We sell robot-building sets to schools and hobby builders, who put them together on a table and take them apart again.
We need a small position servo with a mount, so that a builder can drive a joint made of construction beams.

1. Volume: 5,000 kits a year. The bare servo will also sell on its own, about 100,000 a year.
2. Beams: 7.4 mm wide and 7.8 mm deep, with 4.8 mm holes at 8 mm pitch, each recessed 6.2 mm wide and 0.8 mm deep at both faces. Two parallel beams hold the fixed side; the output carries a straight or an L-shaped beam. All beams should go on and off by hand.
3. Motion: 180° of travel, and 60° in 0.11 s unloaded at 4.8 V.
4. Load: 0.16 N m at stall. It must lift 0.25 kg at 40 mm from the axis in short moves.
5. Accuracy: settles within 3° of the commanded angle.
6. Size: the fixed part within 55 x 26 mm, seen along the output axis; turning parts within 20 mm of the axis; 48 mm deep over everything.
7. Mass: 25 g at most, with its lead.
8. Controller: 4.8 to 6 V, 1 A at most, and no more than 3.4 W at 4.8 V. Pulses of 0.5 to 2.4 ms come every 20 ms. The header has three 0.64 mm square pins at 2.54 mm pitch, supply in the middle, at least 200 mm away.
9. Abuse: a blocked output for one minute does no damage.
10. Sold bare, it takes the common push-on arms with a 21-tooth, 4.8 mm spline, and moves 0.8 mm link wires at several radii up to 13 mm.
11. Use: indoors, 10 to 35 °C, ordinary room humidity.
12. Repair: a teacher can change broken outside parts with a small screwdriver.
13. Cost: 6 dollars a kit for parts and labour, of which 2 dollars for the servo.

**Design reasoning**

**What the joint asks of the drive**

1. The payload needs 0.25 kg x 9.81 x 0.04 m = 0.098 N m. Stall is 0.16 N m, so lifting uses about 60% of it. That suits short moves, not continuous work.

2. A small flat-sided brushed motor, 8 x 10 x 12 mm, gives 1 mN m at stall and 24,000 rpm at 4.8 V. It takes 0.7 A, and 4.8 V x 0.7 A = 3.4 W. I assume 0.89 efficiency a gear mesh, or 0.63 over four. Torque then needs a ratio of at least 0.16 / (0.001 x 0.63) = 254. Speed allows at most 144,000 / 545 = 264. I choose 256.

**Fitting 256 : 1 between two beams**

3. A worm would save wheels, but at perhaps 40% efficiency it gives only 0.001 x 256 x 0.4 = 0.10 N m. Three spur meshes need about 6.35 : 1 each. With 7 teeth of module 0.4 in the last mesh, its wheel has 44 teeth and is 17.6 mm across, against 9.2 mm now. Four meshes win: 9:47, 9:39, 9:31 and 7:23, at modules 0.2, 0.25, 0.3 and 0.4.

4. The last three meshes all have 6.0 mm centres, so the gears fold onto two axes. The first and third gears run on a 1.2 mm steel pin. The second runs under the output gear, on the position sensor's shaft. The motor stands beside them, 5.6 mm from the pin. The case is 23 x 12.2 mm.

5. Beams sit on an 8 mm grid. With pins 32 mm apart, the gap between beams is 32 - 7.4 = 24.6 mm, which takes the case but not its screw tabs. At 40 mm the gap is 32.6 mm. The tabs span 31.6 mm, and the screws' washers 27.6 + 4.2 = 31.8 mm. The case sits 0.3 mm off centre, so the tightest washer clears its beam by 0.1 mm and the other by 0.7 mm.

**Teeth and shafts at stall**

6. The output wheel's teeth take 0.16 / 0.0046 m = 35 N. The wheels are 0.7, 1.1, 1.8 and 4 mm wide from motor to output. I estimate their tooth stress at 14, 29, 46 and 53 MPa, to be confirmed by test. Metal gears would be stronger, but the 2 dollar servo decides for moulded plastic. The first two gears and the motor pinion are PA6. The third is PA6-GF30, because its seven-tooth pinion carries the 35 N. The output gear is acetal, which slides well and hardly swells.

7. PA6 grows in room air. The motor pinion, the first gear's pinion and the second gear's wheel therefore have roots 0.1 module deeper and slightly thinner teeth.

8. The output's 5 mm journal runs in a plain collar of the top cover. Its lower end rests on the sensor's 1.3 mm shaft. If that shaft took the whole tooth load, 35 / cos 25° = 38.6 N, 5.7 mm above its shoulder, it would see 38.6 x 5.7 / 0.216 = 1,020 MPa. The collar takes a share, but the shaft must be hardened stainless steel 420, which yields near 1,400 MPa.

**Knowing and holding the angle**

9. The potentiometer is keyed straight to the output gear, so backlash further up the train does not enter the reading. Its range of 210° covers the 190° between the moulded stops.

10. The board carries a microcontroller, a 1.8 A bridge driver and a 3.3 V regulator. It limits the motor to 0.7 A on any supply, and to 0.3 A once a blocked motor has warmed.

**Joining to the beams**

11. Posts moulded on a plate would need a tool for 5,000 kits a year, and a broken post would scrap the plate. I buy the beam system's axle pins and press their cross shanks into plain plates. About 30 N holds them, so fingers can replace one. Stall torque loads each end of the mount with only 0.16 / 0.040 = 4 N.

12. The base is 3 mm acetal, 48 x 23 mm, which also takes the two tab screws. Each pin has a 0.5 mm shoulder under its collar. A 0.5 mm ABS face sheet fills that height, so the beam lies flat.

13. Beyond its root the horn's arm is less than 5 mm wide, too narrow for a 4.8 mm cross hole. Two 1.6 mm FR4 discs, 22 mm across, carry the moving beam. The lower is slotted round the arm; the upper closes the slot and takes the centre screw. Here the pin shoulders are essential: without them the 7 mm shanks would reach 0.1 mm into the gear tower. With them they clear it by 0.4 mm. The discs are no wider because the nearer fixed beam's edge stands 15 - 3.7 = 11.3 mm from the axis. They clear it by 0.3 mm; at 30 mm across they would overhang that beam by 3.7 mm, and the centre screw would have to come out to fit or remove it.

14. The disc has three cross holes on corners of an 8 mm square about the axis. The two pins stand on the diagonal for an L-beam. For a straight beam, one pin moves to the free hole.

**Making**

- Case (three ABS parts), gears and horn: injection moulded, which 100,000 bare servos a year pay for. Case walls are about 1 mm with 0.6° draft.
- Base and face plates: laser-cut; the base's screw pilots are then drilled in a jig.
- Discs: routed like bare circuit boards, with no tooling.
- Control board: etched, placed and reflowed.
- Label: die-cut film.
- Bought: motor, potentiometer, ground gear pin, beam pins, screws, lead with plug.

**Assembly and service**

1. Press the pinion on the motor. Fit motor and potentiometer into the middle case from below, and the gear pin from above.
2. Drop on the four gears, grease them and fit the top cover.
3. Solder five inner wires and the lead, lay in the board, and close the bottom cover with four long screws. The seam squeezes the lead by 0.2 mm, which relieves its joints. Add the label.
4. Press four pins through the face sheet into the base. Pass plug and servo through the window and drive two screws.
5. Push on the horn. Press two pins through both discs on an anvil, so that no pressing load reaches the gears. Fit the disc with the centre screw.

Plates, discs, horn and servo all come off with a small screwdriver.

**Check against the brief**

1. Volume: suited by the split between moulded servo and a mount without moulds; mould cavities for 105,000 servos a year are still to be planned.
2. Beams: partly missed. The fixed beams lie across the plate only; the buyer must say if that will do. A straight moving beam needs one pin moved; a third pin in the free hole would spare that. Both fixed beams go on and off by hand past the discs, with 11.3 - 11 = 0.3 mm to spare. The far one clears its washer by only 0.1 mm, so the jig must drill closer than that.
3. Motion: 180° met. Speed is 60 / 562 = 0.107 s by calculation; to be tested. That leaves 0.003 s for run-up; if it takes longer, the motor must be faster.
4. Load: 0.16 N m by calculation, with almost no margin; to be tested. Voltage lost in the bridge and lead isn't in it, so the winding's resistance must be lower. After a long block the 0.3 A limit leaves about 0.07 N m, too little for the full payload until the motor cools.
5. Accuracy: to be tested. The control gains need trimming on first servos. Each 1% of potentiometer error costs 2.1°, so its linearity must be specified.
6. Size: met, with 48 x 23 mm fixed (55 x 26 allowed), 17.6 mm sweep (20) and 42.2 mm depth (48).
7. Mass: met, about 18 g estimated against 25 g.
8. Controller: the 250 mm lead and the plug fit. The motor takes 3.36 W at its 0.7 A limit. At full speed the microcontroller would bring the logic to 0.05 W and miss 3.4 W by 0.01 W, so I run it slower: the logic takes at most 3.40 - 3.36 = 0.04 W, or 8 mA. That leaves no margin. A current limit only 1% high would add 0.03 W, so each board's limit must be trimmed and its accuracy checked too. The power is to be tested, as are the control loop at the slower clock, the 1 A peak and the pulse handling.
9. Blocked output: to be tested. When the limit must drop is to be worked out from the winding's heat.
10. Bare use: met but for the horn's screw, with the 21-tooth spline and six wire holes from 4.6 to 14.6 mm. Without the discs the pilot's floor lies 2.1 + 5 = 7.1 mm below the screw's head, and the 8 mm centre screw would meet it. The bare servo's box therefore needs a 6 mm one for the horn, which isn't in the model yet.
11. Indoor use: gear fit in humid air to be tested, after setting the nylon's growth against the tooth play. The plastics suit 10 to 35 °C.
12. Repair: met for plates, pins, discs, horn and the whole servo; missed for the lead, which is soldered inside the case. The lead needs a socket in the case, or the buyer's consent to change it together with its servo, which is sold bare.
13. Cost: not costed, so neither limit is shown; parts and labour need quotes before release. Plastic gears, plain bearings, stock pins and a mount without moulds serve it.

Weak spots still open: there is no slip clutch, so forcing the output by hand can strip a gear; one must be added, or the buyer asked. The horn's tip stands 6.6 mm beyond the disc. The output journal and its bore each need tuning within 0.02 mm, and the cross holes need trial cuts to get the pin grip right.

design.py (build123d, millimetres) builds the pieces and their assembly, and ends with product, the parts list, where each made piece names the folder of its shop programs. Its other words: bodies: what moves as one, the first standing still; joins: how the copies of a body hold; joints: a tree, each at 0 in the pose drawn; couples: gears, screws, belts and cables; cables: drawn only; order: each copy with the way it comes from, and how far; show: about six seconds of the product at work; yearly: how many are made in a year; spec: the ratings, loads, sizes and flows of such a product; drives: what moves each axis; tools: tool points with their payload. Part 1 of 2:

FILE: design.py
"""Mini servo with a mount for construction beams: a 9 g servo in a pinned plate, with a pinned disc on its horn."""

import math

from build123d import *


# Beam pin: the snap end fits a LEGO Technic beam's 4.8 hole, the shank is a Technic axle's cross
GRID = 8
PIN_D, PIN_H = 4.8, 8
COLLAR_D, COLLAR_H = 6.1, 0.8
LIP_D, LIP_H = 5.1, 0.7  # across the slot; along it the lip fades into the pin
PIN_BORE, PIN_BORE_DEPTH = 3.2, 7
PIN_SLOT_W, PIN_SLOT_DEPTH = 1, 2.7
CROSS_W, CROSS_R, SHANK_L = 1.8, 0.5, 7
SHOULDER_D, SHOULDER_H = 5, 0.5  # a round step under the collar seats on the disc, or on the base plate through the face plate
# The plain shank holds about 30 N: a beam comes off before it, and fingers can move the pin or turn it over
CROSS_GRIP = 0.03  # the holes are this much smaller than the cross; laser and router are offset to a trial pin

# Plate
PLATE_L, PLATE_W, PLATE_R = 48, 23, 1.5
BASE_T, FACE_T = 3, 0.5
PLATE_PINS = (5 * GRID, 2 * GRID)
BEAM_W, BEAM_PLAY = 7.4, 0.1  # a Technic beam across either end's pins, and its room beside tab and screw
SERVO_X = 0.3  # the case's middle, from the plate's; this, the tabs and their washers are kept small for the beam
WINDOW_L, WINDOW_W, WINDOW_R = 24.4, 12.7, 0.5  # passes the case with the lead folded along its end
SHOULDER_HOLE = 5.3

# Tapping screws: washer heads at the tabs, flush below the plate; a wafer head in the output, under the beam
TAB_SCREW_D, TAB_SCREW_L, TAB_SCREW_PITCH, TAB_SCREW_PILOT, TAB_SCREW_CLEAR = 1.7, 6, 0.6, 1.4, 2
SCREW_D, SCREW_L, SCREW_PITCH, SCREW_PILOT, SCREW_CLEAR = 2, 8, 0.7, 1.6, 2.2
WASHER_D, WASHER_T, DOME_D, DOME_H, WAFER_D = 4.2, 0.5, 3.3, 1.5, 4.8

# Case: x from its middle, heights from its bottom
CASE_L, CASE_W, CASE_R, EDGE_R = 23, 12.2, 0.6, 0.3
WALL, MIDDLE_WALL, GEAR_WALL, DRAFT = 1, 1.1, 0.9, 0.6  # the thinnest lies beside the gears
SEAM_Z, DECK_Z, ROOF_Z, TOWER_Z = 5.2, 16, 22.8, 26.8
TOWER_D, LOBE_D, LOBE_BLEND = 11.9, 6.2, 1
NECK_D, NECK_H = 6.6, 0.2  # the output's bearing, which stands out of the tower's top on both sides
TAB_SPAN, TAB_T, TAB_SLOT = 31.6, 2.5, 1.1
TAB_PITCH = PLATE_PINS[0] - BEAM_W - WASHER_D - 2 * (SERVO_X + BEAM_PLAY)
PANEL_L, PANEL_W, PANEL_R, PANEL_X = 6, 8.6, 1.2, 7.2  # sunk in the roof over the motor
MARK_D, MARK_DEPTH = 2, 0.1  # the round marks on the tabs; the panel is as deep
TAB_POCKET, TAB_POCKET_SPACING = (2.6, 2.8, 1.3), (26.6, 7.3)
LEAD_IN, ROOT_R = 0.3, 0.3  # chamfer of bores and ends, radius of moulded inside corners
RIM_T, RIM_H, RIM_GAP, RIM_PLAY, RIM_TAPER = 1, 0.6, 6.4, 0.05, 5  # locates the top cover
DECK_T = 1.2
UNDER_Z = DECK_Z - DECK_T
CEILING_Z, TOWER_CEILING_Z = ROOF_Z - MARK_DEPTH - WALL, TOWER_Z - GEAR_WALL
LABEL_L, LABEL_H, LABEL_T, LABEL_X, LABEL_Z = 16.8, 12.6, 0.1, -1.3, 2.6

# Case screws, up the four corners
TIE_D, TIE_L, TIE_PITCH, TIE_HEAD_D, TIE_HEAD_H = 1, 19, 0.3, 1.9, 0.65
TIE_SPACING = (20.2, 9.4)
TIE_CLEAR, TIE_PILOT, TIE_PILOT_DEPTH = 1.1, 0.8, 5.5
TIE_BOSS_D, TIE_PAD_D, TIE_PAD_H = 3, 4.2, 1.7
TIE_NOTCH_R, TIE_NOTCH_H = 1.1, 0.7

# Gear train: (pinion's teeth, wheel's teeth, module) of each mesh, from the motor to the output
# With the bearings' play taken up, every mesh keeps a contact ratio over 1.1
MESHES = ((9, 47, 0.2), (9, 39, 0.25), (9, 31, 0.3), (7, 23, 0.4))
PRESSURE_ANGLE, SHIFT, BACKLASH, ROOT_ROUND = 25, 0.25, 0.1, 0.4  # degrees, then in modules
PINION_ADDENDUM, WHEEL_ADDENDUM, TIP_CLEARANCE = 0.9, 1, 0.15  # in modules
PINION_RELIEF, WHEEL_RELIEF = (0.1, 0.1, 0, 0), (0, 0.1, 0, 0)  # in modules: deeper roots and, by half of it, thinner teeth let the fine nylon gears swell
RATIOS = [wheel / pinion for pinion, wheel, _ in MESHES]
CENTRES = [module * (pinion + wheel) / 2 for pinion, wheel, module in MESHES]
OUTPUT_X = -5.3
GEAR_PIN_X = OUTPUT_X + CENTRES[3]
MOTOR_X = GEAR_PIN_X + CENTRES[0]
TOWER_ROUNDS = ((OUTPUT_X, TOWER_D), (GEAR_PIN_X, LOBE_D))  # over the output gear, and over the gear pin
RUN_PLAY, THRUST_PLAY = 0.04, 0.05  # in a gear's bore, which a ground core pin forms, and at each of its ends
END_PLAY, SEAT_PLAY, SNUG = 0.1, 0.2, 0.05  # beside a boss, round what is shut in, where it is located
PRESS = 0.02  # motor and gear pin are also shut in, and the pinion's hub sits on a knurl
KEY_RIB_D, KEY_RIB_CRUSH = 0.4, 0.08  # in the output gear: it holds the potentiometer's flat without backlash
GEAR_PIN_D, GEAR_PIN_L, GEAR_PIN_Z = 1.2, 12, 14.2  # a gear shaft with ground ends, between two blind seats
PIN_BOSS_D, PIN_BOSS_H, PIN_SEAT_D = 2.8, 0.4, 2.3
SADDLE_R, SADDLE_ANGLE = 2.6, 240  # under the second gear: it takes a push on the output
FIRST_FACE, SECOND_FACE, THIRD_FACE, OUTPUT_FACE = 0.7, 1.1, 1.8, 4  # at stall the wheels' teeth bear 14, 29, 46 and 53 MPa
GEAR_GAP = 0.3  # between wheels that overlap; their end float takes 0.2 of it at most
GATE_WELL_D, GATE_FLOOR_D, GATE_WELL_DEPTH, GATE_WELL_R = 1.3, 0.8, 0.25, 2.6  # under each wheel, for the gate's stub
SECOND_WELL_DEPTH = 0.5  # this wheel slides on the saddle, so its well takes the whole stub
FIRST_Z = DECK_Z + PIN_BOSS_H + THRUST_PLAY
SECOND_Z = FIRST_Z + FIRST_FACE + GEAR_GAP
THIRD_Z = SECOND_Z + SECOND_FACE + GEAR_GAP
OUTPUT_Z = THIRD_Z + THIRD_FACE + GEAR_GAP
PIN_SEAT_Z = OUTPUT_Z + OUTPUT_FACE + SEAT_PLAY
PINION_Z, PINION_HUB_D, PINION_HUB_H, PINION_FACE = 15.7, 3.2, 0.55, 1.5  # pressed on until flush with the shaft's end
JOURNAL_D, JOURNAL_PLAY, THRUST_D = 5, 0.08, 6.2  # journal and bore are each held within 0.02 by tuning their moulds
SPLINE_D, SPLINE_ROOT_D, SPLINE_TEETH, SPLINE_Z, SPLINE_L = 4.8, 4.3, 21, 27.2, 2.8
OUTPUT_CORE, OUTPUT_PILOT_DEPTH = (3, 5, 2.6), 5  # the ring cored out of the wheel: diameters and depth
OUTPUT_WELL_R = 3.3  # its gate lies in the rim
TRAVEL, OVERTRAVEL, NUB_ANGLE, STOP_ANGLE = 180, 5, 30, 20  # degrees
NUB_RADII, NUB_GAP, STOP_R = (3.45, 4.85), 0.15, 3  # the nub fills teeth that never mesh, and meets two ribs in the tower
POSE = -5

MOTOR_D, MOTOR_FLATS, MOTOR_L, MOTOR_CAP = 10, 8, 12, 1.4
MOTOR_BOSS_D, MOTOR_NOSE, MOTOR_TAIL, MOTOR_SHAFT_D = 4, 0.75, 0.8, 1
KNURL_D, KNURL_L = 1.03, 0.4  # the straight knurl lies in the pinion's thick hub only, and is drawn plain
MOTOR_TAG, MOTOR_TAG_Y = (1.2, 0.25, 1.5), 3.3
MOTOR_RIB_X, MOTOR_RIB_H = MOTOR_X - MOTOR_FLATS / 2 - SNUG - DECK_T / 2, 5

# Potentiometer
POT_D, POT_H, POT_BUSH_D, POT_BUSH_H = 9, 3.6, 3.2, 1.3
POT_SPINDLE_D, POT_SHAFT_D, POT_FLAT, POT_KEY_L = 2, 1.3, 1, 3  # hardened steel, as the output's lower bearing
HOOK_Y, HOOK_W, HOOK_T, HOOK_ROOT, HOOK_GAP, BARB, BARB_H = 4.4, 1.6, 0.6, 3, 0.5, 0.35, 0.9  # two hooks snap through the deck
WIPER_D, WIPER_T = 5.4, 1  # the disc that carries the wiper keeps the shaft in
POT_TAG, POT_TAG_X, POT_TAG_PITCH = (0.25, 0.9, 1.4), 3.2, 1.6
POT_RING_H = 3

# Control board and wires
BOARD_L, BOARD_W, BOARD_T, BOARD_CORNER = 12.4, 9.8, 0.8, 2.7
BOARD_X, BOARD_TOP = -4.05, 4.5
LEAD_PAD_X, LEAD_PAD_PITCH, WIRE_PAD_X = -4.7, 1.5, 4.8  # from the board's middle
LEDGE_XS, LEDGE_L, LEDGE_Y = (-7, MOTOR_RIB_X), 1, 4.5  # the ribs that hold the board, and their inner faces
LEAD_D, WIRE_D, LEAD_HOLE, WIRE_HOLE = 1.1, 0.6, 0.7, 0.6
LEAD_GRIP = 0.2  # the seam squeezes the lead by this much, which relieves its solder joints
SLACK_X, SLACK_R = -6, 1.9  # the potentiometer's wires lie in a loop, so that the board swings out

# Lead of 250 with a JR servo plug; its slack lies in a coil round the plug
PLUG_L, PLUG_W, PLUG_T, PLUG_PITCH = 14, 7.8, 2.6, 2.54
CONTACT_W, CONTACT_X, CONTACT_L, HEADER_PIN = 1.5, 1, 12, 0.64
COIL_AT, COIL_R, COIL_STEP, COIL_TURNS, COIL_START = (-60, -12), 16.2, 1.2, 2, -65  # the start in degrees round the centre
TAIL_R, TAIL_ANGLE, PLUG_BACK = 6, 140, 5  # the last bend, and the plug's back from the coil's centre

# Horn and disc
DISC_D, DISC_T, DISC_Z = 22, 1.6, 30.5  # clears the nearer fixed beam by 0.3; the height is the lower layer's underside
DISC_TOP = DISC_Z + 2 * DISC_T
DISC_PIN_R = GRID / math.sqrt(2)  # corners of one grid square about the axis: the diagonal takes an L-beam, a side a straight one
HORN_REACH, HORN_TIP_D = 17.6, 3.8
HORN_HUB_D, HORN_ROOT_D, HORN_NECK_W = 6.8, 5.8, 5
HORN_HOLE_D, HORN_HOLES, HORN_HOLE_X, HORN_HOLE_PITCH = 1, 6, 4.6, 2

UP = (Align.CENTER, Align.CENTER, Align.MIN)
DOWN = (Align.CENTER, Align.CENTER, Align.MAX)
SLOPE = math.tan(math.radians(DRAFT))


def polar(radius, degrees):
    return radius * math.cos(math.radians(degrees)), radius * math.sin(math.radians(degrees))


def cross_outline(less=0.0):
    """A Technic axle's section, with its arms along x and y."""
    with BuildSketch(mode=Mode.PRIVATE) as cross:
        for turn in (0, 90):
            RectangleRounded(PIN_D - less, CROSS_W - less, CROSS_R, rotation=turn)
        fillet(cross.vertices().sort_by_distance((0, 0, 0))[:4], ROOT_R + less / 2)
    return cross.sketch


def gear_outline(teeth, module, shift, addendum, dedendum, relief, turn):
    """Involute teeth with round roots; one tooth points along turn."""
    alpha, pitch = math.radians(PRESSURE_ANGLE), module * teeth / 2
    root, tip = pitch - (dedendum + relief - shift) * module, pitch + (addendum + shift) * module
    base, foot, step = pitch * math.cos(alpha), root + ROOT_ROUND * module, 360 / teeth
    start = max(base, foot)

    def half(radius):
        roll = math.acos(min(1, base / radius))
        return math.degrees((math.pi / 2 + 2 * shift * math.tan(alpha) - (BACKLASH + relief) / 2) / teeth + math.tan(alpha) - alpha - math.tan(roll) + roll)

    with BuildSketch(mode=Mode.PRIVATE) as gear:
        with BuildLine():
            for k in range(teeth):
                at = turn + k * step
                for side in (-1, 1):
                    ThreePointArc([polar(r, at + side * half(r)) for r in (start, (start + tip) / 2, tip)])
                    if foot < start:
                        Line(polar(foot, at + side * half(foot)), polar(start, at + side * half(start)))
                ThreePointArc(polar(tip, at - half(tip)), polar(tip, at), polar(tip, at + half(tip)))
                ThreePointArc(polar(foot, at + half(foot)), polar(root, at + step / 2), polar(foot, at + step - half(foot)))
        make_face()
    return gear.sketch


def pinion_outline(mesh, toward):
    """A tooth points toward its wheel."""
    teeth, _, module = MESHES[mesh]
    return gear_outline(teeth, module, SHIFT, PINION_ADDENDUM, WHEEL_ADDENDUM + TIP_CLEARANCE, PINION_RELIEF[mesh], toward)


def wheel_outline(mesh, toward):
    """A gap points toward its pinion."""
    _, teeth, module = MESHES[mesh]
    return gear_outline(teeth, module, -SHIFT, WHEEL_ADDENDUM, PINION_ADDENDUM + TIP_CLEARANCE, WHEEL_RELIEF[mesh], toward + 180 / teeth)


def spline_outline(more=0.0):
    step = 360 / SPLINE_TEETH
    tooth = ((SPLINE_ROOT_D, -0.42), (SPLINE_D, -0.14), (SPLINE_D, 0.14), (SPLINE_ROOT_D, 0.42))
    with BuildSketch(mode=Mode.PRIVATE) as spline:
        Polygon(*[polar((d + more) / 2, (k + share) * step) for k in range(SPLINE_TEETH) for d, share in tooth], align=None)
    return spline.sketch


def key_outline(more=0.0):
    """The potentiometer's shaft with its flat."""
    with BuildSketch(mode=Mode.PRIVATE) as key:
        Circle((POT_SHAFT_D + more) / 2)
        with Locations((POT_FLAT - POT_SHAFT_D / 2 + more / 2, 0)):
            Rectangle(POT_SHAFT_D, POT_SHAFT_D, align=(Align.MIN, Align.CENTER), mode=Mode.SUBTRACT)
    return key.sketch


def arm_outline(more=0.0):
    """The horn's arm, along x."""
    tip_x = HORN_REACH - HORN_TIP_D / 2
    with BuildSketch(mode=Mode.PRIVATE) as arm:
        Circle((HORN_ROOT_D + more) / 2)
        neck, tip = (HORN_NECK_W + more) / 2, (HORN_TIP_D + more) / 2
        with BuildLine():
            Polyline((tip_x, tip), (0, neck), (0, -neck), (tip_x, -tip))
            ThreePointArc((tip_x, -tip), (tip_x + tip, 0), (tip_x, tip))
        make_face()
    return arm.sketch


def room_outline(less=0.0):
    """The inside of the case at a seam, round the four corner bosses."""
    with BuildSketch(mode=Mode.PRIVATE) as inside:
        Rectangle(CASE_L - 2 * (WALL + less), CASE_W - 2 * (WALL + less))
        with GridLocations(*TIE_SPACING, 2, 2):
            Circle(TIE_BOSS_D / 2 + less, mode=Mode.SUBTRACT)
    return inside.sketch


def room(depth, less=0.0):
    """The hollow of a case part, from its seam at z = 0 upward."""
    with BuildPart(mode=Mode.PRIVATE) as hollow:
        extrude(room_outline(less), depth, taper=DRAFT)
        fillet(hollow.edges().filter_by(lambda edge: edge.center().Z > depth / 4), ROOT_R)
    return hollow.part


def motor_outline(more=0.0):
    with BuildSketch(mode=Mode.PRIVATE) as can:
        Circle(MOTOR_D / 2 + more)
        Rectangle(MOTOR_FLATS + 2 * more, 2 * MOTOR_D, mode=Mode.INTERSECT)
    return can.sketch


def ledge_outline(outer):
    """The four ribs that hold the board, out to y = outer."""
    with BuildSketch(mode=Mode.PRIVATE) as ledges:
        with Locations([(x, side * (LEDGE_Y + outer) / 2) for x in LEDGE_XS for side in (-1, 1)]):
            Rectangle(LEDGE_L, outer - LEDGE_Y)
    return ledges.sketch


def sector_outline(inner, outer, middle, angle):
    with BuildSketch(mode=Mode.PRIVATE) as sector:
        with BuildLine():
            arcs = [CenterArc((0, 0), radius, middle - angle / 2, angle) for radius in (inner, outer)]
            for end in (0, 1):
                Line(arcs[0] @ end, arcs[1] @ end)
        make_face()
    return sector.sketch


def lead_notch_outline():
    """Across the case: the gap in the lower seam that grips the lead."""
    with BuildSketch(mode=Mode.PRIVATE) as notch:
        RectangleRounded(3 * LEAD_D + LEAD_IN, LEAD_D - LEAD_GRIP, EDGE_R)
    return notch.sketch


def plate_outline(pin_hole):
    with BuildSketch(mode=Mode.PRIVATE) as plate:
        RectangleRounded(PLATE_L, PLATE_W, PLATE_R)
        with GridLocations(*PLATE_PINS, 2, 2):
            add(pin_hole, mode=Mode.SUBTRACT)
        with Locations((SERVO_X, 0)):
            RectangleRounded(WINDOW_L, WINDOW_W, WINDOW_R, mode=Mode.SUBTRACT)
            with GridLocations(TAB_PITCH, 0, 2, 1):
                Circle(TAB_SCREW_PILOT / 2, mode=Mode.SUBTRACT)
    return plate.sketch


def disc_outline():
    with BuildSketch(mode=Mode.PRIVATE) as disc:
        Circle(DISC_D / 2)
        with PolarLocations(DISC_PIN_R, 3, start_angle=90, angular_range=270):
            add(cross_outline(CROSS_GRIP), rotation=45, mode=Mode.SUBTRACT)
    return disc.sketch


def make_base_plate():
    with BuildPart() as plate:
        extrude(plate_outline(cross_outline(CROSS_GRIP)), BASE_T)
    return plate.part


def make_face_plate():
    with BuildSketch() as hole:
        Circle(SHOULDER_HOLE / 2)
    with BuildPart() as plate:
        extrude(plate_outline(hole.sketch), FACE_T)
    return plate.part


def make_beam_pin():
    """The collar's underside is z = 0; the slot runs along y."""
    floor, lip = PIN_H - PIN_BORE_DEPTH, (LIP_D - PIN_D) / 2
    with BuildPart() as pin:
        with BuildSketch(Plane.XZ) as section:
            Polygon((0, 0), (COLLAR_D / 2, 0), (COLLAR_D / 2, COLLAR_H), (PIN_D / 2, COLLAR_H), (PIN_D / 2, PIN_H), (PIN_BORE / 2, PIN_H),
                    (PIN_BORE / 2 - PIN_BORE_DEPTH * SLOPE, floor), (0, floor), align=None)
            fillet(section.vertices().group_by(Axis.X)[-1], EDGE_R)
            fillet(section.vertices().filter_by(lambda v: 0 < v.X <= PIN_D / 2 + PRESS and 0 < v.Y <= floor + PRESS), ROOT_R * 2 / 3)
            chamfer(section.vertices().group_by(Axis.Y)[-1].sort_by(Axis.X)[-1], lip)
        revolve(axis=Axis.Z)
        # Each half's lip is a bead of the pin's diameter, set outward, so that it closes to a circle
        with BuildPart(mode=Mode.PRIVATE) as bead:
            with BuildSketch(Plane.XZ):
                with BuildLine():
                    inner, foot = PIN_BORE / 2 + 2 * lip, PIN_D / 2 - lip - SEAT_PLAY
                    ThreePointArc((foot, PIN_H - LIP_H), (PIN_D / 2, PIN_H - LIP_H / 2), (foot, PIN_H))
                    Polyline((foot, PIN_H), (inner, PIN_H), (inner, PIN_H - LIP_H), (foot, PIN_H - LIP_H))
                make_face()
            revolve(axis=Axis.Z)
        with GridLocations(2 * lip, 0, 2, 1):
            add(bead.part)
        with Locations((0, 0, PIN_H)):
            Box(PIN_SLOT_W, COLLAR_D, PIN_SLOT_DEPTH, align=DOWN, mode=Mode.SUBTRACT)
        # Shank
        extrude(cross_outline(), -SHANK_L)
        chamfer(pin.faces().sort_by(Axis.Z)[0].edges(), LEAD_IN)
        Cylinder(SHOULDER_D / 2, SHOULDER_H, align=DOWN)
    return pin.part


def make_upper_disc():
    with BuildPart() as disc:
        extrude(disc_outline(), DISC_T)
        Hole(SCREW_CLEAR / 2)
    return disc.part


def make_lower_disc():
    """Its slot takes the horn's arm, which drives it."""
    with BuildPart() as disc:
        extrude(disc_outline(), DISC_T)
        extrude(arm_outline(SEAT_PLAY), DISC_T, mode=Mode.SUBTRACT)
    return disc.part


def make_horn():
    """The shoulder that carries the disc is z = 0."""
    hub_h = DISC_Z - SPLINE_Z
    with BuildPart() as horn:
        with BuildSketch():
            Circle(HORN_HUB_D / 2)
        extrude(amount=-hub_h, taper=DRAFT)
        extrude(arm_outline(), DISC_T)
        with BuildSketch(Plane.XY.offset(-hub_h)):
            add(spline_outline(SNUG))
        extrude(amount=SPLINE_L, mode=Mode.SUBTRACT)
        with Locations((0, 0, -hub_h)):
            Cone(SPLINE_D / 2 + 0.1, SPLINE_D / 2 - LEAD_IN - 0.1, LEAD_IN + 0.2, align=UP, mode=Mode.SUBTRACT)
        Hole(SCREW_CLEAR / 2)
        with Locations([(HORN_HOLE_X + k * HORN_HOLE_PITCH, 0) for k in range(HORN_HOLES)]):
            Hole(HORN_HOLE_D / 2)
    return horn.part


def make_top_cover():
    """The underside of the tabs is z = 0."""
    roof, ceiling, tower, tower_ceiling = (z - DECK_Z for z in (ROOF_Z, CEILING_Z, TOWER_Z, TOWER_CEILING_Z))
    with BuildPart() as cover:
        with BuildSketch():
            RectangleRounded(CASE_L, CASE_W, CASE_R)
        extrude(amount=roof, taper=DRAFT)
        fillet(cover.edges().group_by(Axis.Z)[-1], EDGE_R)
        with BuildSketch(Plane.XY.offset(roof)):
            with Locations((PANEL_X, 0)):
                RectangleRounded(PANEL_L, PANEL_W, PANEL_R)
        extrude(amount=-MARK_DEPTH, mode=Mode.SUBTRACT)
        with BuildPart() as turret:
            with BuildSketch(Plane.XY.offset(ceiling)) as rounds:
                for x, d in TOWER_ROUNDS:
                    with Locations((x, 0)):
                        Circle(d / 2)
                fillet(rounds.vertices().filter_by(lambda v: abs(v.Y) > LOBE_BLEND), LOBE_BLEND)
            extrude(amount=tower - ceiling, taper=DRAFT)
            fillet(turret.edges().group_by(Axis.Z)[-1], EDGE_R)
        with Locations((OUTPUT_X, 0, tower)):
            Cylinder(NECK_D / 2, NECK_H, align=UP)
        # Tabs, rounded, marked, slotted and cored out from below
        with BuildPart() as tabs:
            with BuildSketch():
                RectangleRounded(TAB_SPAN, CASE_W, CASE_R)
            extrude(amount=TAB_T, taper=DRAFT)
            fillet(tabs.edges().group_by(Axis.Z)[-1], EDGE_R)
        with Locations((0, 0, TAB_T)):
            with GridLocations(TAB_PITCH, TAB_POCKET_SPACING[1], 2, 2):
                Cylinder(MARK_D / 2, MARK_DEPTH, align=DOWN, mode=Mode.SUBTRACT)
            with GridLocations(TAB_PITCH, 0, 2, 1):
                CounterSinkHole(TAB_SCREW_CLEAR / 2, TAB_SCREW_CLEAR / 2 + LEAD_IN, TAB_T, 90)
        with BuildSketch():
            with PolarLocations(TAB_PITCH / 2, 2):
                Rectangle(TAB_SPAN - TAB_PITCH, TAB_SLOT, align=(Align.MIN, Align.CENTER))
        extrude(amount=TAB_T, mode=Mode.SUBTRACT)
        with BuildPart(mode=Mode.SUBTRACT) as pockets:
            with BuildSketch():
                with GridLocations(*TAB_POCKET_SPACING, 2, 2):
                    RectangleRounded(*TAB_POCKET[:2], CASE_R)
            extrude(amount=TAB_POCKET[2])
            fillet(pockets.edges().group_by(Axis.Z)[-1], ROOT_R)
        # Gear room, widened beside the wheels, and tower
        add(room(ceiling), mode=Mode.SUBTRACT)
        with BuildSketch():
            with Locations((OUTPUT_X, 0)):
                Circle(CASE_W / 2 - GEAR_WALL)
        extrude(amount=ceiling - 2 * ROOT_R, taper=DRAFT, mode=Mode.SUBTRACT)
        for x, d in TOWER_ROUNDS:
            with BuildPart(Location((x, 0, 0)), mode=Mode.SUBTRACT) as hollow:
                Cone(d / 2 - GEAR_WALL + ceiling * SLOPE, d / 2 - GEAR_WALL - (tower_ceiling - ceiling) * SLOPE, tower_ceiling, align=UP)
                fillet(hollow.edges().group_by(Axis.Z)[-1], ROOT_R)
        # End stops for the output gear's nub, and a stiffening ring over the motor
        with BuildSketch(Plane.XY.offset(tower_ceiling)):
            with Locations((OUTPUT_X, 0)):
                for side in (-1, 1):
                    add(sector_outline(STOP_R, (TOWER_D - WALL) / 2, 180 + side * (TRAVEL + NUB_ANGLE + STOP_ANGLE + 2 * OVERTRAVEL) / 2, STOP_ANGLE))
        extrude(amount=PIN_SEAT_Z - TOWER_CEILING_Z)
        with BuildSketch(Plane.XY.offset(ceiling)):
            with Locations((MOTOR_X, 0)):
                Circle(PIN_BOSS_D / 2)
                Circle(GEAR_PIN_D / 2, mode=Mode.SUBTRACT)
        extrude(amount=-PIN_BOSS_H)
        # Seat of the gear pin, bearing of the output, pilots of the case screws
        seat = PIN_SEAT_Z - DECK_Z
        with Locations((GEAR_PIN_X, 0, seat)):
            Cylinder(PIN_SEAT_D / 2, tower_ceiling - seat, align=UP)
            Cylinder((GEAR_PIN_D + PRESS) / 2, GEAR_PIN_Z + GEAR_PIN_L + END_PLAY - PIN_SEAT_Z, align=UP, mode=Mode.SUBTRACT)
            Cone(GEAR_PIN_D / 2 + LEAD_IN / 2, GEAR_PIN_D / 2 - LEAD_IN / 2, LEAD_IN, align=UP, mode=Mode.SUBTRACT)
        with Locations((OUTPUT_X, 0, seat)):
            Cylinder(NECK_D / 2, tower_ceiling - seat, align=UP)
            Cylinder((JOURNAL_D + JOURNAL_PLAY) / 2, tower + NECK_H - seat, align=UP, mode=Mode.SUBTRACT)
            Cone(JOURNAL_D / 2 + SEAT_PLAY, JOURNAL_D / 2, SEAT_PLAY, align=UP, mode=Mode.SUBTRACT)
        with GridLocations(*TIE_SPACING, 2, 2):
            Cylinder(TIE_PILOT / 2, TIE_PILOT_DEPTH, align=UP, mode=Mode.SUBTRACT)
    return cover.part


def make_middle_case():
    """The lower seam is z = 0."""
    deck, under = DECK_Z - SEAM_Z, UNDER_Z - SEAM_Z
    with BuildPart() as case:
        with BuildSketch():
            RectangleRounded(CASE_L, CASE_W, CASE_R)
        extrude(amount=deck, taper=DRAFT)
        add(room(under, MIDDLE_WALL - WALL), mode=Mode.SUBTRACT)
        with BuildSketch():
            with Locations((MOTOR_X, 0)):
                add(motor_outline(SNUG + under * SLOPE))
        extrude(amount=under, taper=DRAFT, mode=Mode.SUBTRACT)
        # Pocket of the potentiometer, solid out to the corner bosses; rib along the motor's flat; boss of the gear pin
        with BuildSketch(Plane.XY.offset(under)):
            with Locations((OUTPUT_X, 0)):
                Circle(POT_D / 2 + MIDDLE_WALL)
                Rectangle(CASE_L, CASE_W, align=(Align.MAX, Align.CENTER))
                Circle(POT_D / 2 + END_PLAY, mode=Mode.SUBTRACT)
            with Locations((GEAR_PIN_X, 0)):
                Circle(PIN_BOSS_D / 2)
            Rectangle(CASE_L - WALL, CASE_W - WALL, mode=Mode.INTERSECT)
        extrude(amount=-POT_RING_H)
        with Locations((OUTPUT_X, 0, under - POT_RING_H)):
            Cone(POT_D / 2 + LEAD_IN, POT_D / 2 - LEAD_IN, 2 * LEAD_IN, align=UP, mode=Mode.SUBTRACT)
        with BuildSketch(Plane.XY.offset(under)):
            with Locations((MOTOR_RIB_X, 0)):
                Rectangle(DECK_T, CASE_W - WALL)
        extrude(amount=-MOTOR_RIB_H, taper=DRAFT)
        # Ribs that end in tongues: they locate the bottom cover and hold the board down
        extrude(ledge_outline((CASE_W - WALL) / 2), under, taper=-DRAFT)
        extrude(ledge_outline(CASE_W / 2 - WALL - RIM_PLAY), BOARD_TOP + SEAT_PLAY - SEAM_Z, taper=RIM_TAPER)
        # Deck: a rim for the top cover, open beside the first gear and the hooks; the second gear's saddle; the gear pin's boss
        with BuildSketch(Plane.XY.offset(deck)) as rim:
            add(room_outline(RIM_PLAY))
            fillet(rim.vertices(), ROOT_R)  # as the cover's inside corners
            add(room_outline(RIM_PLAY + RIM_T), mode=Mode.SUBTRACT)
            with Locations((GEAR_PIN_X, 0)):
                Rectangle(RIM_GAP, CASE_W, mode=Mode.SUBTRACT)
            with Locations((OUTPUT_X - HOOK_W, 0)):
                Rectangle(CENTRES[3], CASE_W, align=(Align.MIN, Align.CENTER), mode=Mode.SUBTRACT)
        extrude(amount=RIM_H, taper=RIM_TAPER)
        with BuildSketch(Plane.XY.offset(deck)):
            with Locations((OUTPUT_X, 0)):
                add(sector_outline(POT_BUSH_D / 2 + END_PLAY, SADDLE_R, 180, SADDLE_ANGLE))
        extrude(amount=SECOND_Z - THRUST_PLAY - DECK_Z)
        with Locations((GEAR_PIN_X, 0, deck)):
            Cylinder(PIN_BOSS_D / 2, PIN_BOSS_H, align=UP)
        with Locations((GEAR_PIN_X, 0, deck + PIN_BOSS_H)):
            CounterSinkHole((GEAR_PIN_D - PRESS) / 2, GEAR_PIN_D / 2 + LEAD_IN / 2, DECK_Z + PIN_BOSS_H - GEAR_PIN_Z, 90)
        for x, d in ((MOTOR_X, MOTOR_BOSS_D - PRESS), (OUTPUT_X, POT_BUSH_D + PRESS)):
            with Locations(Location((x, 0, under), (180, 0, 0))):
                CounterSinkHole(d / 2, (d + LEAD_IN) / 2, DECK_T, 90)
        with Locations((OUTPUT_X, 0, under)), GridLocations(0, 2 * HOOK_Y - HOOK_T - HOOK_GAP, 1, 2):
            Box(HOOK_W + SNUG, HOOK_T + HOOK_GAP, DECK_T, align=UP, mode=Mode.SUBTRACT)
        with BuildSketch(Plane.XY.offset(deck / 2)):  # the screws' holes widen both ways from a waist
            with GridLocations(*TIE_SPACING, 2, 2):
                Circle(TIE_CLEAR / 2)
        extrude(amount=deck / 2, both=True, taper=-DRAFT, mode=Mode.SUBTRACT)
        with BuildSketch(Plane.YZ.offset(-CASE_L / 2)):
            add(lead_notch_outline())
        extrude(amount=2 * WALL, mode=Mode.SUBTRACT)
    return case.part


def make_bottom_cover():
    """The outer face is z = 0."""
    with BuildPart() as cover:
        with BuildSketch(Plane.XY.offset(SEAM_Z)):
            RectangleRounded(CASE_L, CASE_W, CASE_R)
        extrude(amount=-SEAM_Z, taper=DRAFT)
        fillet(cover.edges().group_by(Axis.Z)[0], EDGE_R)
        with Locations(Location((0, 0, SEAM_Z), (180, 0, 0))):
            add(room(SEAM_Z - WALL), mode=Mode.SUBTRACT)
        with BuildSketch(Plane.XY.offset(SEAM_Z)):
            with Locations((MOTOR_X, 0)):
                add(motor_outline(END_PLAY))
        extrude(amount=WALL - SEAM_Z, taper=DRAFT, mode=Mode.SUBTRACT)
        # Pads over the screw heads, ledges for the board, post under the motor
        with BuildSketch(Plane.XY.offset(WALL)):
            with GridLocations(*TIE_SPACING, 2, 2):
                Circle(TIE_PAD_D / 2)
            Rectangle(CASE_L - WALL, CASE_W - WALL, mode=Mode.INTERSECT)
        extrude(amount=TIE_PAD_H - WALL)
        with BuildSketch(Plane.XY.offset(WALL)):
            add(ledge_outline((CASE_W - WALL) / 2))
        extrude(amount=BOARD_TOP - BOARD_T - WALL, taper=DRAFT)
        with BuildSketch(Plane.XY.offset(WALL)):
            with Locations((MOTOR_X, 0)):
                Circle(MOTOR_BOSS_D / 2)
                Circle(MOTOR_BOSS_D / 2 - DECK_T, mode=Mode.SUBTRACT)
        extrude(amount=UNDER_Z - MOTOR_L - MOTOR_TAIL - END_PLAY - WALL)
        # The screw heads lie in open corners
        with BuildSketch():
            for x, y in ((-1, -1), (-1, 1), (1, -1), (1, 1)):
                with Locations((x * (TIE_SPACING[0] / 2 + TIE_NOTCH_R), y * (TIE_SPACING[1] / 2 + TIE_NOTCH_R))):
                    RectangleRounded(4 * TIE_NOTCH_R, 4 * TIE_NOTCH_R, TIE_NOTCH_R)
        extrude(amount=TIE_NOTCH_H, mode=Mode.SUBTRACT)
        with GridLocations(*TIE_SPACING, 2, 2):
            Hole(TIE_CLEAR / 2)
        with BuildSketch(Plane.YZ.offset(-CASE_L / 2)):
            with Locations((0, SEAM_Z)):
                add(lead_notch_outline())
        extrude(amount=2 * WALL, mode=Mode.SUBTRACT)
    return cover.part


def make_label():
    with BuildPart() as label:
        with BuildSketch():
            RectangleRounded(LABEL_L, LABEL_H, CASE_R, align=(Align.CENTER, Align.MIN))
        extrude(amount=LABEL_T)
    return label.part


def make_pinion():
    with BuildPart() as pinion:
        Cylinder(PINION_HUB_D / 2, PINION_HUB_H, align=UP)
        extrude(pinion_outline(0, 180), PINION_HUB_H + PINION_FACE)
        with Locations(Rotation(180, 0, 0)):
            CounterSinkHole((MOTOR_SHAFT_D - PRESS) / 2, (MOTOR_SHAFT_D + LEAD_IN) / 2, counter_sink_angle=90)
    return pinion.part


def gate_well(radius, depth=GATE_WELL_DEPTH):
    """The hollow in a wheel's underside, on its y axis."""
    with BuildPart(mode=Mode.PRIVATE) as well:
        with Locations((0, radius, 0)):
            Cone(GATE_WELL_D / 2, GATE_FLOOR_D / 2, depth, align=UP)
    return well.part


def compound_gear(mesh, wheel_toward, pinion_toward, face, height, shaft, well_depth=GATE_WELL_DEPTH):
    """The wheel of one mesh under the pinion of the next."""
    with BuildPart() as gear:
        extrude(wheel_outline(mesh, wheel_toward), face)
        extrude(pinion_outline(mesh + 1, pinion_toward), height)
        with Locations(Rotation(180, 0, 0)):
            CounterSinkHole((shaft + RUN_PLAY) / 2, (shaft + RUN_PLAY + LEAD_IN) / 2, counter_sink_angle=90)
        add(gate_well(GATE_WELL_R, well_depth), mode=Mode.SUBTRACT)
    return gear.part


def make_first_gear():
    return compound_gear(0, 0, 180, FIRST_FACE, THIRD_Z - THRUST_PLAY - FIRST_Z, GEAR_PIN_D)


def make_second_gear():
    return compound_gear(1, 0, 0, SECOND_FACE, OUTPUT_Z - THRUST_PLAY - SECOND_Z, POT_SHAFT_D, SECOND_WELL_DEPTH)


def make_third_gear():
    return compound_gear(2, 180, 180, THIRD_FACE, PIN_SEAT_Z - THRUST_PLAY - THIRD_Z, GEAR_PIN_D)


def make_output_gear():
    thrust, spline = PIN_SEAT_Z - THRUST_PLAY - OUTPUT_Z, SPLINE_Z - OUTPUT_Z
    top = spline + SPLINE_L
    with BuildPart() as gear:
        extrude(wheel_outline(3, 0), OUTPUT_FACE)
        Cylinder(THRUST_D / 2, thrust, align=UP)
        Cylinder(JOURNAL_D / 2, spline - END_PLAY, align=UP)
        extrude(sector_outline(*NUB_RADII, 180, NUB_ANGLE), TOWER_CEILING_Z - NUB_GAP - OUTPUT_Z)
        extrude(spline_outline(), top)
        with BuildSketch(Plane.XZ):
            Polygon((SPLINE_D / 2 - LEAD_IN - 0.1, top), (SPLINE_D / 2 + 0.1, top - LEAD_IN - 0.2), (SPLINE_D / 2 + 0.1, top), align=None)
        revolve(axis=Axis.Z, mode=Mode.SUBTRACT)
        with BuildSketch(Plane.XZ) as ring:
            with Locations((OUTPUT_CORE[0] / 2, 0)):
                Rectangle((OUTPUT_CORE[1] - OUTPUT_CORE[0]) / 2, OUTPUT_CORE[2], align=(Align.MIN, Align.MIN))
            fillet(ring.vertices().group_by(Axis.Y)[-1], ROOT_R)
        revolve(axis=Axis.Z, mode=Mode.SUBTRACT)
        add(gate_well(OUTPUT_WELL_R), mode=Mode.SUBTRACT)
        with BuildSketch():
            add(key_outline(PRESS))
            with Locations((KEY_RIB_CRUSH - (POT_SHAFT_D + KEY_RIB_D) / 2, 0)):
                Circle(KEY_RIB_D / 2, mode=Mode.SUBTRACT)
        extrude(amount=POT_KEY_L + SEAT_PLAY, mode=Mode.SUBTRACT)
        Cone((POT_SHAFT_D + LEAD_IN) / 2, (POT_SHAFT_D - LEAD_IN) / 2, LEAD_IN, align=UP, mode=Mode.SUBTRACT)
        with Locations((0, 0, top)):
            CounterSinkHole(SCREW_PILOT / 2, SCREW_D / 2, OUTPUT_PILOT_DEPTH, 90)
    return gear.part


def make_control_board():
    """Its corners clear the case's screw bosses."""
    with BuildPart() as board:
        with BuildSketch() as outline:
            Rectangle(BOARD_L, BOARD_W)
            chamfer(outline.vertices().group_by(Axis.X)[0], BOARD_CORNER)
        extrude(amount=BOARD_T)
        with Locations((LEAD_PAD_X, 0)), GridLocations(0, LEAD_PAD_PITCH, 1, 3):
            Hole(LEAD_HOLE / 2)
        with Locations([(WIRE_PAD_X, y) for y in (-MOTOR_TAG_Y, -POT_TAG_PITCH, 0, POT_TAG_PITCH, MOTOR_TAG_Y)]):
            Hole(WIRE_HOLE / 2)
    return board.part


def make_motor():
    """The can; its front face is z = 0."""
    with BuildPart() as motor:
        extrude(motor_outline(), MOTOR_CAP - MOTOR_L)
        fillet(motor.edges().group_by(Axis.Z)[-1], 0.4)
        Cylinder(MOTOR_BOSS_D / 2, MOTOR_NOSE, align=UP)
        chamfer(motor.edges().group_by(Axis.Z)[-1], 0.1)
        Hole((MOTOR_SHAFT_D + 2 * PRESS) / 2)
    return motor.part


def make_motor_cap():
    """The brush cap with the rear bearing and two solder tags; its outer face is z = 0."""
    with BuildPart() as cap:
        extrude(motor_outline(), MOTOR_CAP)
        Cylinder(MOTOR_BOSS_D / 2, MOTOR_TAIL, align=DOWN)
        with GridLocations(0, 2 * MOTOR_TAG_Y, 1, 2):
            Box(*MOTOR_TAG, align=DOWN)
        Cylinder((MOTOR_SHAFT_D + 2 * PRESS) / 2, MOTOR_CAP, align=UP, mode=Mode.SUBTRACT)
    return cap.part


def make_motor_shaft():
    with BuildPart() as shaft:
        with BuildSketch(Plane.XY.offset(SNUG - MOTOR_L)):
            Circle(MOTOR_SHAFT_D / 2)
        extrude(amount=MOTOR_L - SNUG + PINION_Z + PINION_HUB_H + PINION_FACE - UNDER_Z)
        chamfer(shaft.edges().group_by(Axis.Z)[-1], 0.1)
        with Locations((0, 0, PINION_Z + PINION_HUB_H - UNDER_Z)):
            Cylinder(KNURL_D / 2, KNURL_L, align=DOWN)
    return shaft.part


def make_potentiometer():
    """The face that lies under the deck is z = 0."""
    with BuildPart() as pot:
        Cylinder(POT_D / 2, POT_H, align=DOWN)
        chamfer(pot.edges().group_by(Axis.Z)[-1], LEAD_IN)
        Cylinder(POT_BUSH_D / 2, POT_BUSH_H, align=UP)
        with GridLocations(0, 2 * HOOK_Y, 1, 2):
            Box(HOOK_W + 2 * HOOK_GAP, 2 * (HOOK_T + HOOK_GAP), HOOK_ROOT, align=DOWN, mode=Mode.SUBTRACT)
        with BuildSketch(Plane.YZ):
            back, catch, top = HOOK_Y - HOOK_T, DECK_T + SEAT_PLAY, DECK_T + SEAT_PLAY + BARB_H
            Polygon((back, -HOOK_ROOT), (HOOK_Y, -HOOK_ROOT), (HOOK_Y, catch), (HOOK_Y + BARB, catch), (HOOK_Y - LEAD_IN / 2, top), (back, top), align=None)
            mirror(about=Plane.YZ)
        extrude(amount=HOOK_W / 2, both=True)
        with Locations((POT_TAG_X, 0, -POT_H)), GridLocations(0, POT_TAG_PITCH, 1, 3):
            Box(*POT_TAG, align=DOWN)
        Hole(POT_SPINDLE_D / 2 + PRESS)
        with Locations((0, 0, -POT_H / 2)):
            Cylinder(WIPER_D / 2 + END_PLAY, WIPER_T + SNUG, mode=Mode.SUBTRACT)
    return pot.part


def make_potentiometer_shaft():
    """The second gear runs on it; its flat keys the output gear."""
    shoulder, key = SECOND_Z - SEAT_PLAY - UNDER_Z, OUTPUT_Z - UNDER_Z
    with BuildPart() as shaft:
        with Locations((0, 0, -POT_H)):
            Cylinder(POT_SPINDLE_D / 2, shoulder + POT_H, align=UP)
        with Locations((0, 0, -POT_H / 2)):
            Cylinder(WIPER_D / 2, WIPER_T)
        Cylinder(POT_SHAFT_D / 2, key - SEAT_PLAY, align=UP)
        fillet(shaft.edges().filter_by_position(Axis.Z, shoulder - SNUG, shoulder + SNUG).sort_by(SortBy.RADIUS)[0], SEAT_PLAY)
        extrude(key_outline(), key + POT_KEY_L)
        chamfer(shaft.edges().group_by(Axis.Z)[-1], 0.1)
    return shaft.part


def make_gear_pin():
    with BuildPart() as pin:
        Cylinder(GEAR_PIN_D / 2, GEAR_PIN_L, align=UP)
        chamfer(pin.edges().filter_by(GeomType.CIRCLE), GEAR_PIN_D / 10)
    return pin.part


def tapping_screw(d, length, head_d, head_h, washer_d=0, washer_t=0):
    """A head with a cross recess; the face that bears is z = 0."""
    with BuildPart() as screw:
        Cylinder(head_d / 2, head_h, align=UP)
        fillet(screw.edges().group_by(Axis.Z)[-1], head_h / 2)
        if washer_d:
            Cylinder(washer_d / 2, washer_t, align=UP)
            fillet(screw.edges().filter_by(GeomType.CIRCLE).group_by(SortBy.RADIUS)[-1].sort_by(Axis.Z)[-1], washer_t / 2)
        Cylinder(d / 2, length, align=DOWN)
        chamfer(screw.edges().group_by(Axis.Z)[0], d / 3)
        for plane in (Plane.XZ, Plane.YZ):
            with BuildSketch(plane):
                Polygon((-0.6 * d, head_h), (-0.2 * d, head_h - 0.6 * d), (0.2 * d, head_h - 0.6 * d), (0.6 * d, head_h), align=None)
            extrude(amount=0.15 * d, both=True, mode=Mode.SUBTRACT)
    return screw.part


def make_washer_screw():
    return tapping_screw(TAB_SCREW_D, TAB_SCREW_L, DOME_D, DOME_H, WASHER_D, WASHER_T)


def make_centre_screw():
    return tapping_screw(SCREW_D, SCREW_L, WAFER_D, WASHER_T)


def make_case_screw():
    return tapping_screw(TIE_D, TIE_L, TIE_HEAD_D, TIE_HEAD_H)


def make_plug():
    """The wires enter at x = 0; two bevelled edges key it."""
    with BuildPart() as plug:
        Box(PLUG_L, PLUG_W, PLUG_T, align=(Align.MIN, Align.CENTER, Align.MIN))
        chamfer(plug.edges().filter_by(Axis.X).group_by(Axis.Z)[-1], 0.5)
        with BuildSketch(Plane.YZ):
            with Locations((0, PLUG_T / 2)), GridLocations(PLUG_PITCH, 0, 3, 1):
                Rectangle(CONTACT_W, CONTACT_W)
        extrude(amount=CONTACT_X + CONTACT_L, mode=Mode.SUBTRACT)
        with Locations((PLUG_L, 0, PLUG_T / 2)), GridLocations(0, PLUG_PITCH, 1, 3):
            Box(PLUG_L, HEADER_PIN + LEAD_IN, HEADER_PIN + LEAD_IN, mode=Mode.SUBTRACT)
        with Locations((PLUG_L / 2, 0, PLUG_T)), GridLocations(0, PLUG_PITCH, 1, 3):  # windows of the contacts' latches
            Box(PLUG_PITCH, CONTACT_W, PLUG_T / 2, align=DOWN, mode=Mode.SUBTRACT)
    return plug.part


def make_plug_contact():
    """Crimped on its wire at x = 0; the socket takes a 0.64 square header pin."""
    with BuildPart() as contact:
        with BuildSketch(Plane.YZ):
            RectangleRounded(CONTACT_W, CONTACT_W, 0.2)
        extrude(amount=CONTACT_L)
        with BuildSketch(Plane.YZ.offset(CONTACT_L)):
            Rectangle(HEADER_PIN, HEADER_PIN)
        extrude(amount=-CONTACT_L / 2, mode=Mode.SUBTRACT)
    return contact.part


AXIS_X, PIN_X, ROTOR_X = SERVO_X + OUTPUT_X, SERVO_X + GEAR_PIN_X, SERVO_X + MOTOR_X
THIRD_TURN = -POSE * RATIOS[3]
SECOND_TURN = -THIRD_TURN * RATIOS[2]
FIRST_TURN = -SECOND_TURN * RATIOS[1]
ROTOR_TURN = -FIRST_TURN * RATIOS[0]
PLATE_PIN_PLACES = [(x * PLATE_PINS[0] / 2, y * PLATE_PINS[1] / 2, turn) for x, y, turn in ((-1, -1, 0), (-1, 1, 0), (1, -1, 0), (1, 1, 90))]
TAB_SCREW_PLACES = [(SERVO_X + side * TAB_PITCH / 2, 0) for side in (-1, 1)]
PLUG_TURN = COIL_START - 90 - TAIL_ANGLE
PLUG_PLACE = Location((*COIL_AT, 0), PLUG_TURN) * Location((-PLUG_BACK, 0, 0))


def on_axis(x, z, turn=0):
    return Location((x, 0, z), (0, 0, turn))

if __name__ == "__main__":
    beam_pin, washer_screw, case_screw, contact = make_beam_pin(), make_washer_screw(), make_case_screw(), make_plug_contact()
    assembly = Compound(children=[
        on_axis(SERVO_X, SEAM_Z) * make_middle_case(),  # Middle case-1
        on_axis(SERVO_X, DECK_Z) * make_top_cover(),  # Top cover-1
        on_axis(SERVO_X, 0) * make_bottom_cover(),  # Bottom cover-1
        *[Location((SERVO_X + x * TIE_SPACING[0] / 2, y * TIE_SPACING[1] / 2, TIE_NOTCH_H), (180, 0, 0)) * case_screw for x in (-1, 1) for y in (-1, 1)],  # Case screw
        Location((SERVO_X + LABEL_X, -CASE_W / 2 - (SEAM_Z - LABEL_Z) * SLOPE, LABEL_Z), (90 - DRAFT, 0, 0)) * make_label(),  # Label-1
        on_axis(ROTOR_X, UNDER_Z) * make_motor(),  # Motor-1
        on_axis(ROTOR_X, UNDER_Z - MOTOR_L) * make_motor_cap(),  # Motor cap-1
        on_axis(ROTOR_X, UNDER_Z, ROTOR_TURN) * make_motor_shaft(),  # Motor shaft-1
        on_axis(ROTOR_X, PINION_Z, ROTOR_TURN) * make_pinion(),  # Pinion-1
        on_axis(PIN_X, GEAR_PIN_Z) * make_gear_pin(),  # Gear pin-1
        on_axis(PIN_X, FIRST_Z, FIRST_TURN) * make_first_gear(),  # First gear-1
        on_axis(AXIS_X, SECOND_Z, SECOND_TURN) * make_second_gear(),  # Second gear-1
        on_axis(PIN_X, THIRD_Z, THIRD_TURN) * make_third_gear(),  # Third gear-1
        on_axis(AXIS_X, OUTPUT_Z, POSE) * make_output_gear(),  # Output gear-1
        on_axis(AXIS_X, UNDER_Z) * make_potentiometer(),  # Potentiometer-1
        on_axis(AXIS_X, UNDER_Z, POSE) * make_potentiometer_shaft(),  # Potentiometer shaft-1
        Location((SERVO_X + BOARD_X, 0, BOARD_TOP), (180, 0, 0)) * make_control_board(),  # Control board-1
        PLUG_PLACE * make_plug(),  # Plug-1
        *[PLUG_PLACE * Location((CONTACT_X, k * PLUG_PITCH, PLUG_T / 2)) * contact for k in (-1, 0, 1)],  # Plug contact
        on_axis(0, DECK_Z - FACE_T - BASE_T) * make_base_plate(),  # Base plate-1
        on_axis(0, DECK_Z - FACE_T) * make_face_plate(),  # Face plate-1
        *[Location((x, y, DECK_Z), (0, 0, turn)) * beam_pin for x, y, turn in PLATE_PIN_PLACES],  # Beam pin
        *[on_axis(x, DECK_Z + TAB_T, 20) * washer_screw for x, _ in TAB_SCREW_PLACES],  # Washer screw
        on_axis(AXIS_X, DISC_Z, POSE) * make_horn(),  # Horn-1
        on_axis(AXIS_X, DISC_Z, POSE) * make_lower_disc(),  # Lower disc-1
        on_axis(AXIS_X, DISC_Z + DISC_T, POSE) * make_upper_disc(),  # Upper disc-1
        on_axis(AXIS_X, DISC_TOP, POSE) * make_centre_screw(),  # Centre screw-1
        *[on_axis(AXIS_X, DISC_TOP + SHOULDER_H, POSE) * Location((0, y * DISC_PIN_R, 0), (0, 0, 45)) * beam_pin for y in (-1, 1)],  # Beam pin
    ])


def lead_wire(k, finish):
    """One of the lead's three wires, k = -1, 0 or 1 from the front: from its pad, through the seam, round the coil, into the plug."""
    end_x = SERVO_X - CASE_L / 2
    # Along the lead's middle: place, heading, and how far the flat lead has rolled onto its edge
    run = [((end_x, 0, SEAM_Z), 180, 0), ((end_x - 3, 0, SEAM_Z), 180, 0), ((-18.5, -2.4, 4.4), 228, 35), ((-23, -10.4, 3.1), 236, 51), ((-30.3, -17.1, 2.3), 209, 42), ((-39, -20.9, 2), 203, 45)]
    for step in range(6 * COIL_TURNS + 1):
        at = COIL_START - 60 * step
        x, y = polar(COIL_R - COIL_STEP * step / 6, at)
        run.append(((COIL_AT[0] + x, COIL_AT[1] + y, 1.5 * LEAD_D), at - 90, 90))
    x, y = polar(TAIL_R, 90 + TAIL_ANGLE / 2)
    run.append(((PLUG_PLACE * Location((x, y - TAIL_R, 1.5 * LEAD_D))).position, PLUG_TURN + TAIL_ANGLE / 2, 45))
    points = [["frame", [SERVO_X + BOARD_X + LEAD_PAD_X, k * LEAD_PAD_PITCH, BOARD_TOP + LEAD_D / 2], [-1, 0, 0]]]
    for (x, y, z), heading, roll in run:
        flat, up = polar(k * LEAD_D, roll)
        dx, dy = polar(flat, heading - 90)
        points.append(["frame", [x + dx, y + dy, z - up], [*polar(1, heading), 0]])
    for x in (0, CONTACT_X):
        points.append(["frame", list((PLUG_PLACE * Location((x, -k * PLUG_PITCH, PLUG_T / 2))).position), [*polar(1, PLUG_TURN), 0]])
    return {"d": LEAD_D, "finish": finish, "through": points}


def motor_wire(side, finish):
    y, tag_z = side * MOTOR_TAG_Y, UNDER_Z - MOTOR_L - MOTOR_TAG[2] + WIRE_D / 2
    pad_x, bend = SERVO_X + BOARD_X + WIRE_PAD_X, BOARD_TOP - BOARD_T - tag_z
    return {"d": WIRE_D, "finish": finish, "through": [
        ["frame", [pad_x, y, BOARD_TOP - BOARD_T], [0, 0, -1]], ["frame", [pad_x + bend, y, tag_z], [1, 0, 0]], ["frame", [ROTOR_X - MOTOR_TAG[0] / 2, y, tag_z], [1, 0, 0]]]}


def sensor_wire(k, finish):
    y, pad_x, turn_x = k * POT_TAG_PITCH, SERVO_X + BOARD_X + WIRE_PAD_X, SERVO_X + SLACK_X
    low, high = BOARD_TOP + SLACK_R, BOARD_TOP + 3 * SLACK_R
    return {"d": WIRE_D, "finish": finish, "through": [
        ["frame", [pad_x, y, BOARD_TOP], [0, 0, 1]], ["frame", [pad_x - SLACK_R, y, low], [-1, 0, 0]], ["frame", [turn_x, y, low], [-1, 0, 0]],
        ["frame", [turn_x - SLACK_R, y, low + SLACK_R], [0, 0, 1]], ["frame", [turn_x, y, high], [1, 0, 0]], ["frame", [AXIS_X + POT_TAG_X - POT_TAG[0] / 2, y, high], [1, 0, 0]]]}


def hinge(name, x, z, **more):
    return {"name": name, "type": "hinge", "on": "frame", "moves": name, "at": [x, 0, z], "axis": [0, 0, 1], **more}


def tapping(d, pitch, length):
    return [{"male": True, "d": d, "pitch": -pitch, "from": [0, 0, 0], "to": [0, 0, -length]}]


CASE_BLUE, PIN_BLUE = "#12348a translucent plastic", "#0a8cf0 plastic"
MOTOR = "brushed DC motor 8 x 10 x 12, knurled shaft 1, 4.8 V, 24000 rpm, stall 1 mN m at 0.7 A"
POT = "servo potentiometer 5k linear, 210 deg, 9 mm, flatted hardened steel shaft 1.3, snap-in"
PLUG = "JR servo plug, 3 ways at 2.54 mm, 3 A, for the 5 V DC supply and the pulse, crimped on a 250 mm lead"
ABOVE, BELOW = [0, 0, 1], [0, 0, -1]

product = {
    "name": "Mini servo with beam mount",
    "yearly": 5000,  # kits; the same servo is also sold bare, in far greater numbers
    "pieces": {
        "Middle case": {"folder": "middle_case", "material": "ABS", "finish": CASE_BLUE},
        "Top cover": {"folder": "top_cover", "material": "ABS", "finish": CASE_BLUE},
        "Bottom cover": {"folder": "bottom_cover", "material": "ABS", "finish": CASE_BLUE},
        "Label": {"folder": "label", "material": "PET", "finish": "#2b2622 plastic"},
        "Pinion": {"folder": "pinion", "material": "PA6", "finish": "white plastic"},
        "First gear": {"folder": "first_gear", "material": "PA6", "finish": "white plastic"},
        "Second gear": {"folder": "second_gear", "material": "PA6", "finish": "white plastic"},
        "Third gear": {"folder": "third_gear", "material": "PA6-GF30", "finish": "white plastic"},
        "Output gear": {"folder": "output_gear", "material": "acetal (POM)", "finish": "white plastic"},
        "Control board": {"folder": "control_board", "material": "FR4", "finish": "green plastic"},
        "Base plate": {"folder": "base_plate", "material": "acetal (POM)", "finish": "white plastic"},
        "Face plate": {"folder": "face_plate", "material": "ABS", "finish": "black plastic"},
        "Horn": {"folder": "horn", "material": "PA6", "finish": "white plastic"},
        "Lower disc": {"folder": "lower_disc", "material": "FR4", "finish": "#4a4d50 plastic"},
        "Upper disc": {"folder": "upper_disc", "material": "FR4", "finish": "#33383c plastic"},
        "Motor": {"bought": MOTOR, "material": "steel", "finish": "zinc steel", "grams": 3.2},
        "Motor cap": {"bought": MOTOR, "material": "PA6", "finish": "black plastic", "grams": 0.2},
        "Motor shaft": {"bought": MOTOR, "material": "steel", "finish": "steel", "grams": 0.1},
        "Potentiometer": {"bought": POT, "material": "PA6", "finish": "black plastic", "grams": 0.5},
        "Potentiometer shaft": {"bought": POT, "material": "stainless steel 420", "finish": "steel", "grams": 0.3},
        "Beam pin": {"bought": "Technic axle pin, 4.8 snap end and cross shank", "material": "PA6", "finish": PIN_BLUE, "grams": 0.2},
        "Gear pin": {"bought": "ground steel gear shaft 1.2 h6 x 12, length +-0.05", "material": "steel", "finish": "steel", "grams": 0.11},
        "Case screw": {"bought": "pan-head tapping screw 1 x 19, cross recess", "material": "steel", "finish": "nickel", "grams": 0.12, "threads": tapping(TIE_D, TIE_PITCH, TIE_L)},
        "Washer screw": {"bought": "washer-head tapping screw 1.7 x 6, cross recess", "material": "steel", "finish": "nickel", "grams": 0.2, "threads": tapping(TAB_SCREW_D, TAB_SCREW_PITCH, TAB_SCREW_L)},
        "Centre screw": {"bought": "wafer-head tapping screw 2 x 8, cross recess", "material": "steel", "finish": "nickel", "grams": 0.22, "threads": tapping(SCREW_D, SCREW_PITCH, SCREW_L)},
        "Plug": {"bought": PLUG, "material": "PA6", "finish": "black plastic", "grams": 0.2},
        "Plug contact": {"bought": PLUG, "material": "brass", "finish": "brass", "grams": 0.07},
    },
    "bodies": {
        "frame": ["Middle case-1"],
        "output": ["Output gear-1", "Potentiometer shaft-1", "Horn-1", "Lower disc-1", "Upper disc-1", "Centre screw-1", "Beam pin-5", "Beam pin-6"],
        "third gear": ["Third gear-1"],
        "second gear": ["Second gear-1"],
        "first gear": ["First gear-1"],
        "rotor": ["Motor shaft-1", "Pinion-1"],
    },
    "joins": [
        ["Pinion-1", "Motor shaft-1", "press"],
        ["Motor-1", "Middle case-1", "press"],
        ["Potentiometer-1", "Middle case-1", "snap"],
        ["Gear pin-1", "Middle case-1", "press"],
        # The label bridges the lower seam, and is slit to open the case
        ["Label-1", "Middle case-1", "glue"],
        ["Label-1", "Bottom cover-1", "glue"],
        # The pins are pushed in up to their shoulders
        *[[f"Beam pin-{k}", "Base plate-1", "press"] for k in (1, 2, 3, 4)],
        *[[f"Beam pin-{k}", disc, "press"] for k in (5, 6) for disc in ("Upper disc-1", "Lower disc-1")],
    ],
    "joints": [
        # The range is the controller's; the moulded stops lie OVERTRAVEL beyond each end
        hinge("output", AXIS_X, TOWER_Z, range=[-TRAVEL / 2 - POSE, TRAVEL / 2 - POSE]),
        hinge("third gear", PIN_X, THIRD_Z + THIRD_FACE),
        hinge("second gear", AXIS_X, SECOND_Z + SECOND_FACE),
        hinge("first gear", PIN_X, FIRST_Z + FIRST_FACE),
        hinge("rotor", ROTOR_X, UNDER_Z),
    ],
    "couples": [
        {"follows": "third gear", "drive": "output", "ratio": -RATIOS[3], "between": ["Third gear-1", "Output gear-1"]},
        {"follows": "second gear", "drive": "third gear", "ratio": -RATIOS[2], "between": ["Second gear-1", "Third gear-1"]},
        {"follows": "first gear", "drive": "second gear", "ratio": -RATIOS[1], "between": ["First gear-1", "Second gear-1"]},
        {"follows": "rotor", "drive": "first gear", "ratio": -RATIOS[0], "between": ["Pinion-1", "First gear-1"]},
    ],
    # 1 mN m and 24000 rpm through 256 : 1, at an efficiency of 0.89 a mesh, give the stall torque and the no-load speed
    # A hobby servo has no continuous rating: "rated" is stall over 1.6 and holds for short moves only
    "drives": [{"joint": "output", "by": ["Motor-1", "Motor shaft-1"], "rated": 0.1, "peak": 0.16, "speed": 545, "brake": False}],
    # On a beam of 40 mm the payload takes the whole rated torque, and is lifted slowly; holding it takes under 0.5 W
    "tools": [{"on": "Upper disc-1", "at": [AXIS_X, 0, DISC_TOP + PIN_H / 2], "payload_kg": 0.25}],
    # Supply: one rail, 4.8 to 6 V and 1 A at most, from the servo controller through the plug: red plus, brown ground. Cutting it stops the drive.
    # Command: pulses of 0.5 to 2.4 ms every 20 ms on the orange wire, to the board's microcontroller; without them the servo goes limp.
    # Motor: 0.7 A at stall, from the board's bridge driver of 1.8 A by two wires. There is no brake and no stop button.
    # The microcontroller holds the current to 0.7 A on any supply, and to 0.3 A once a blocked motor has warmed.
    # Potentiometer: across the board's 3.3 V regulator (8 mA in all, with the microcontroller slowed) by two wires, its wiper to the position input by the third.
    "cables": [
        lead_wire(-1, "#f5a01e plastic"), lead_wire(0, "#d8321e plastic"), lead_wire(1, "#5a3020 plastic"),
        motor_wire(-1, "red plastic"), motor_wire(1, "black plastic"),
        sensor_wire(-1, "red plastic"), sensor_wire(0, "white plastic"), sensor_wire(1, "black plastic"),
    ],
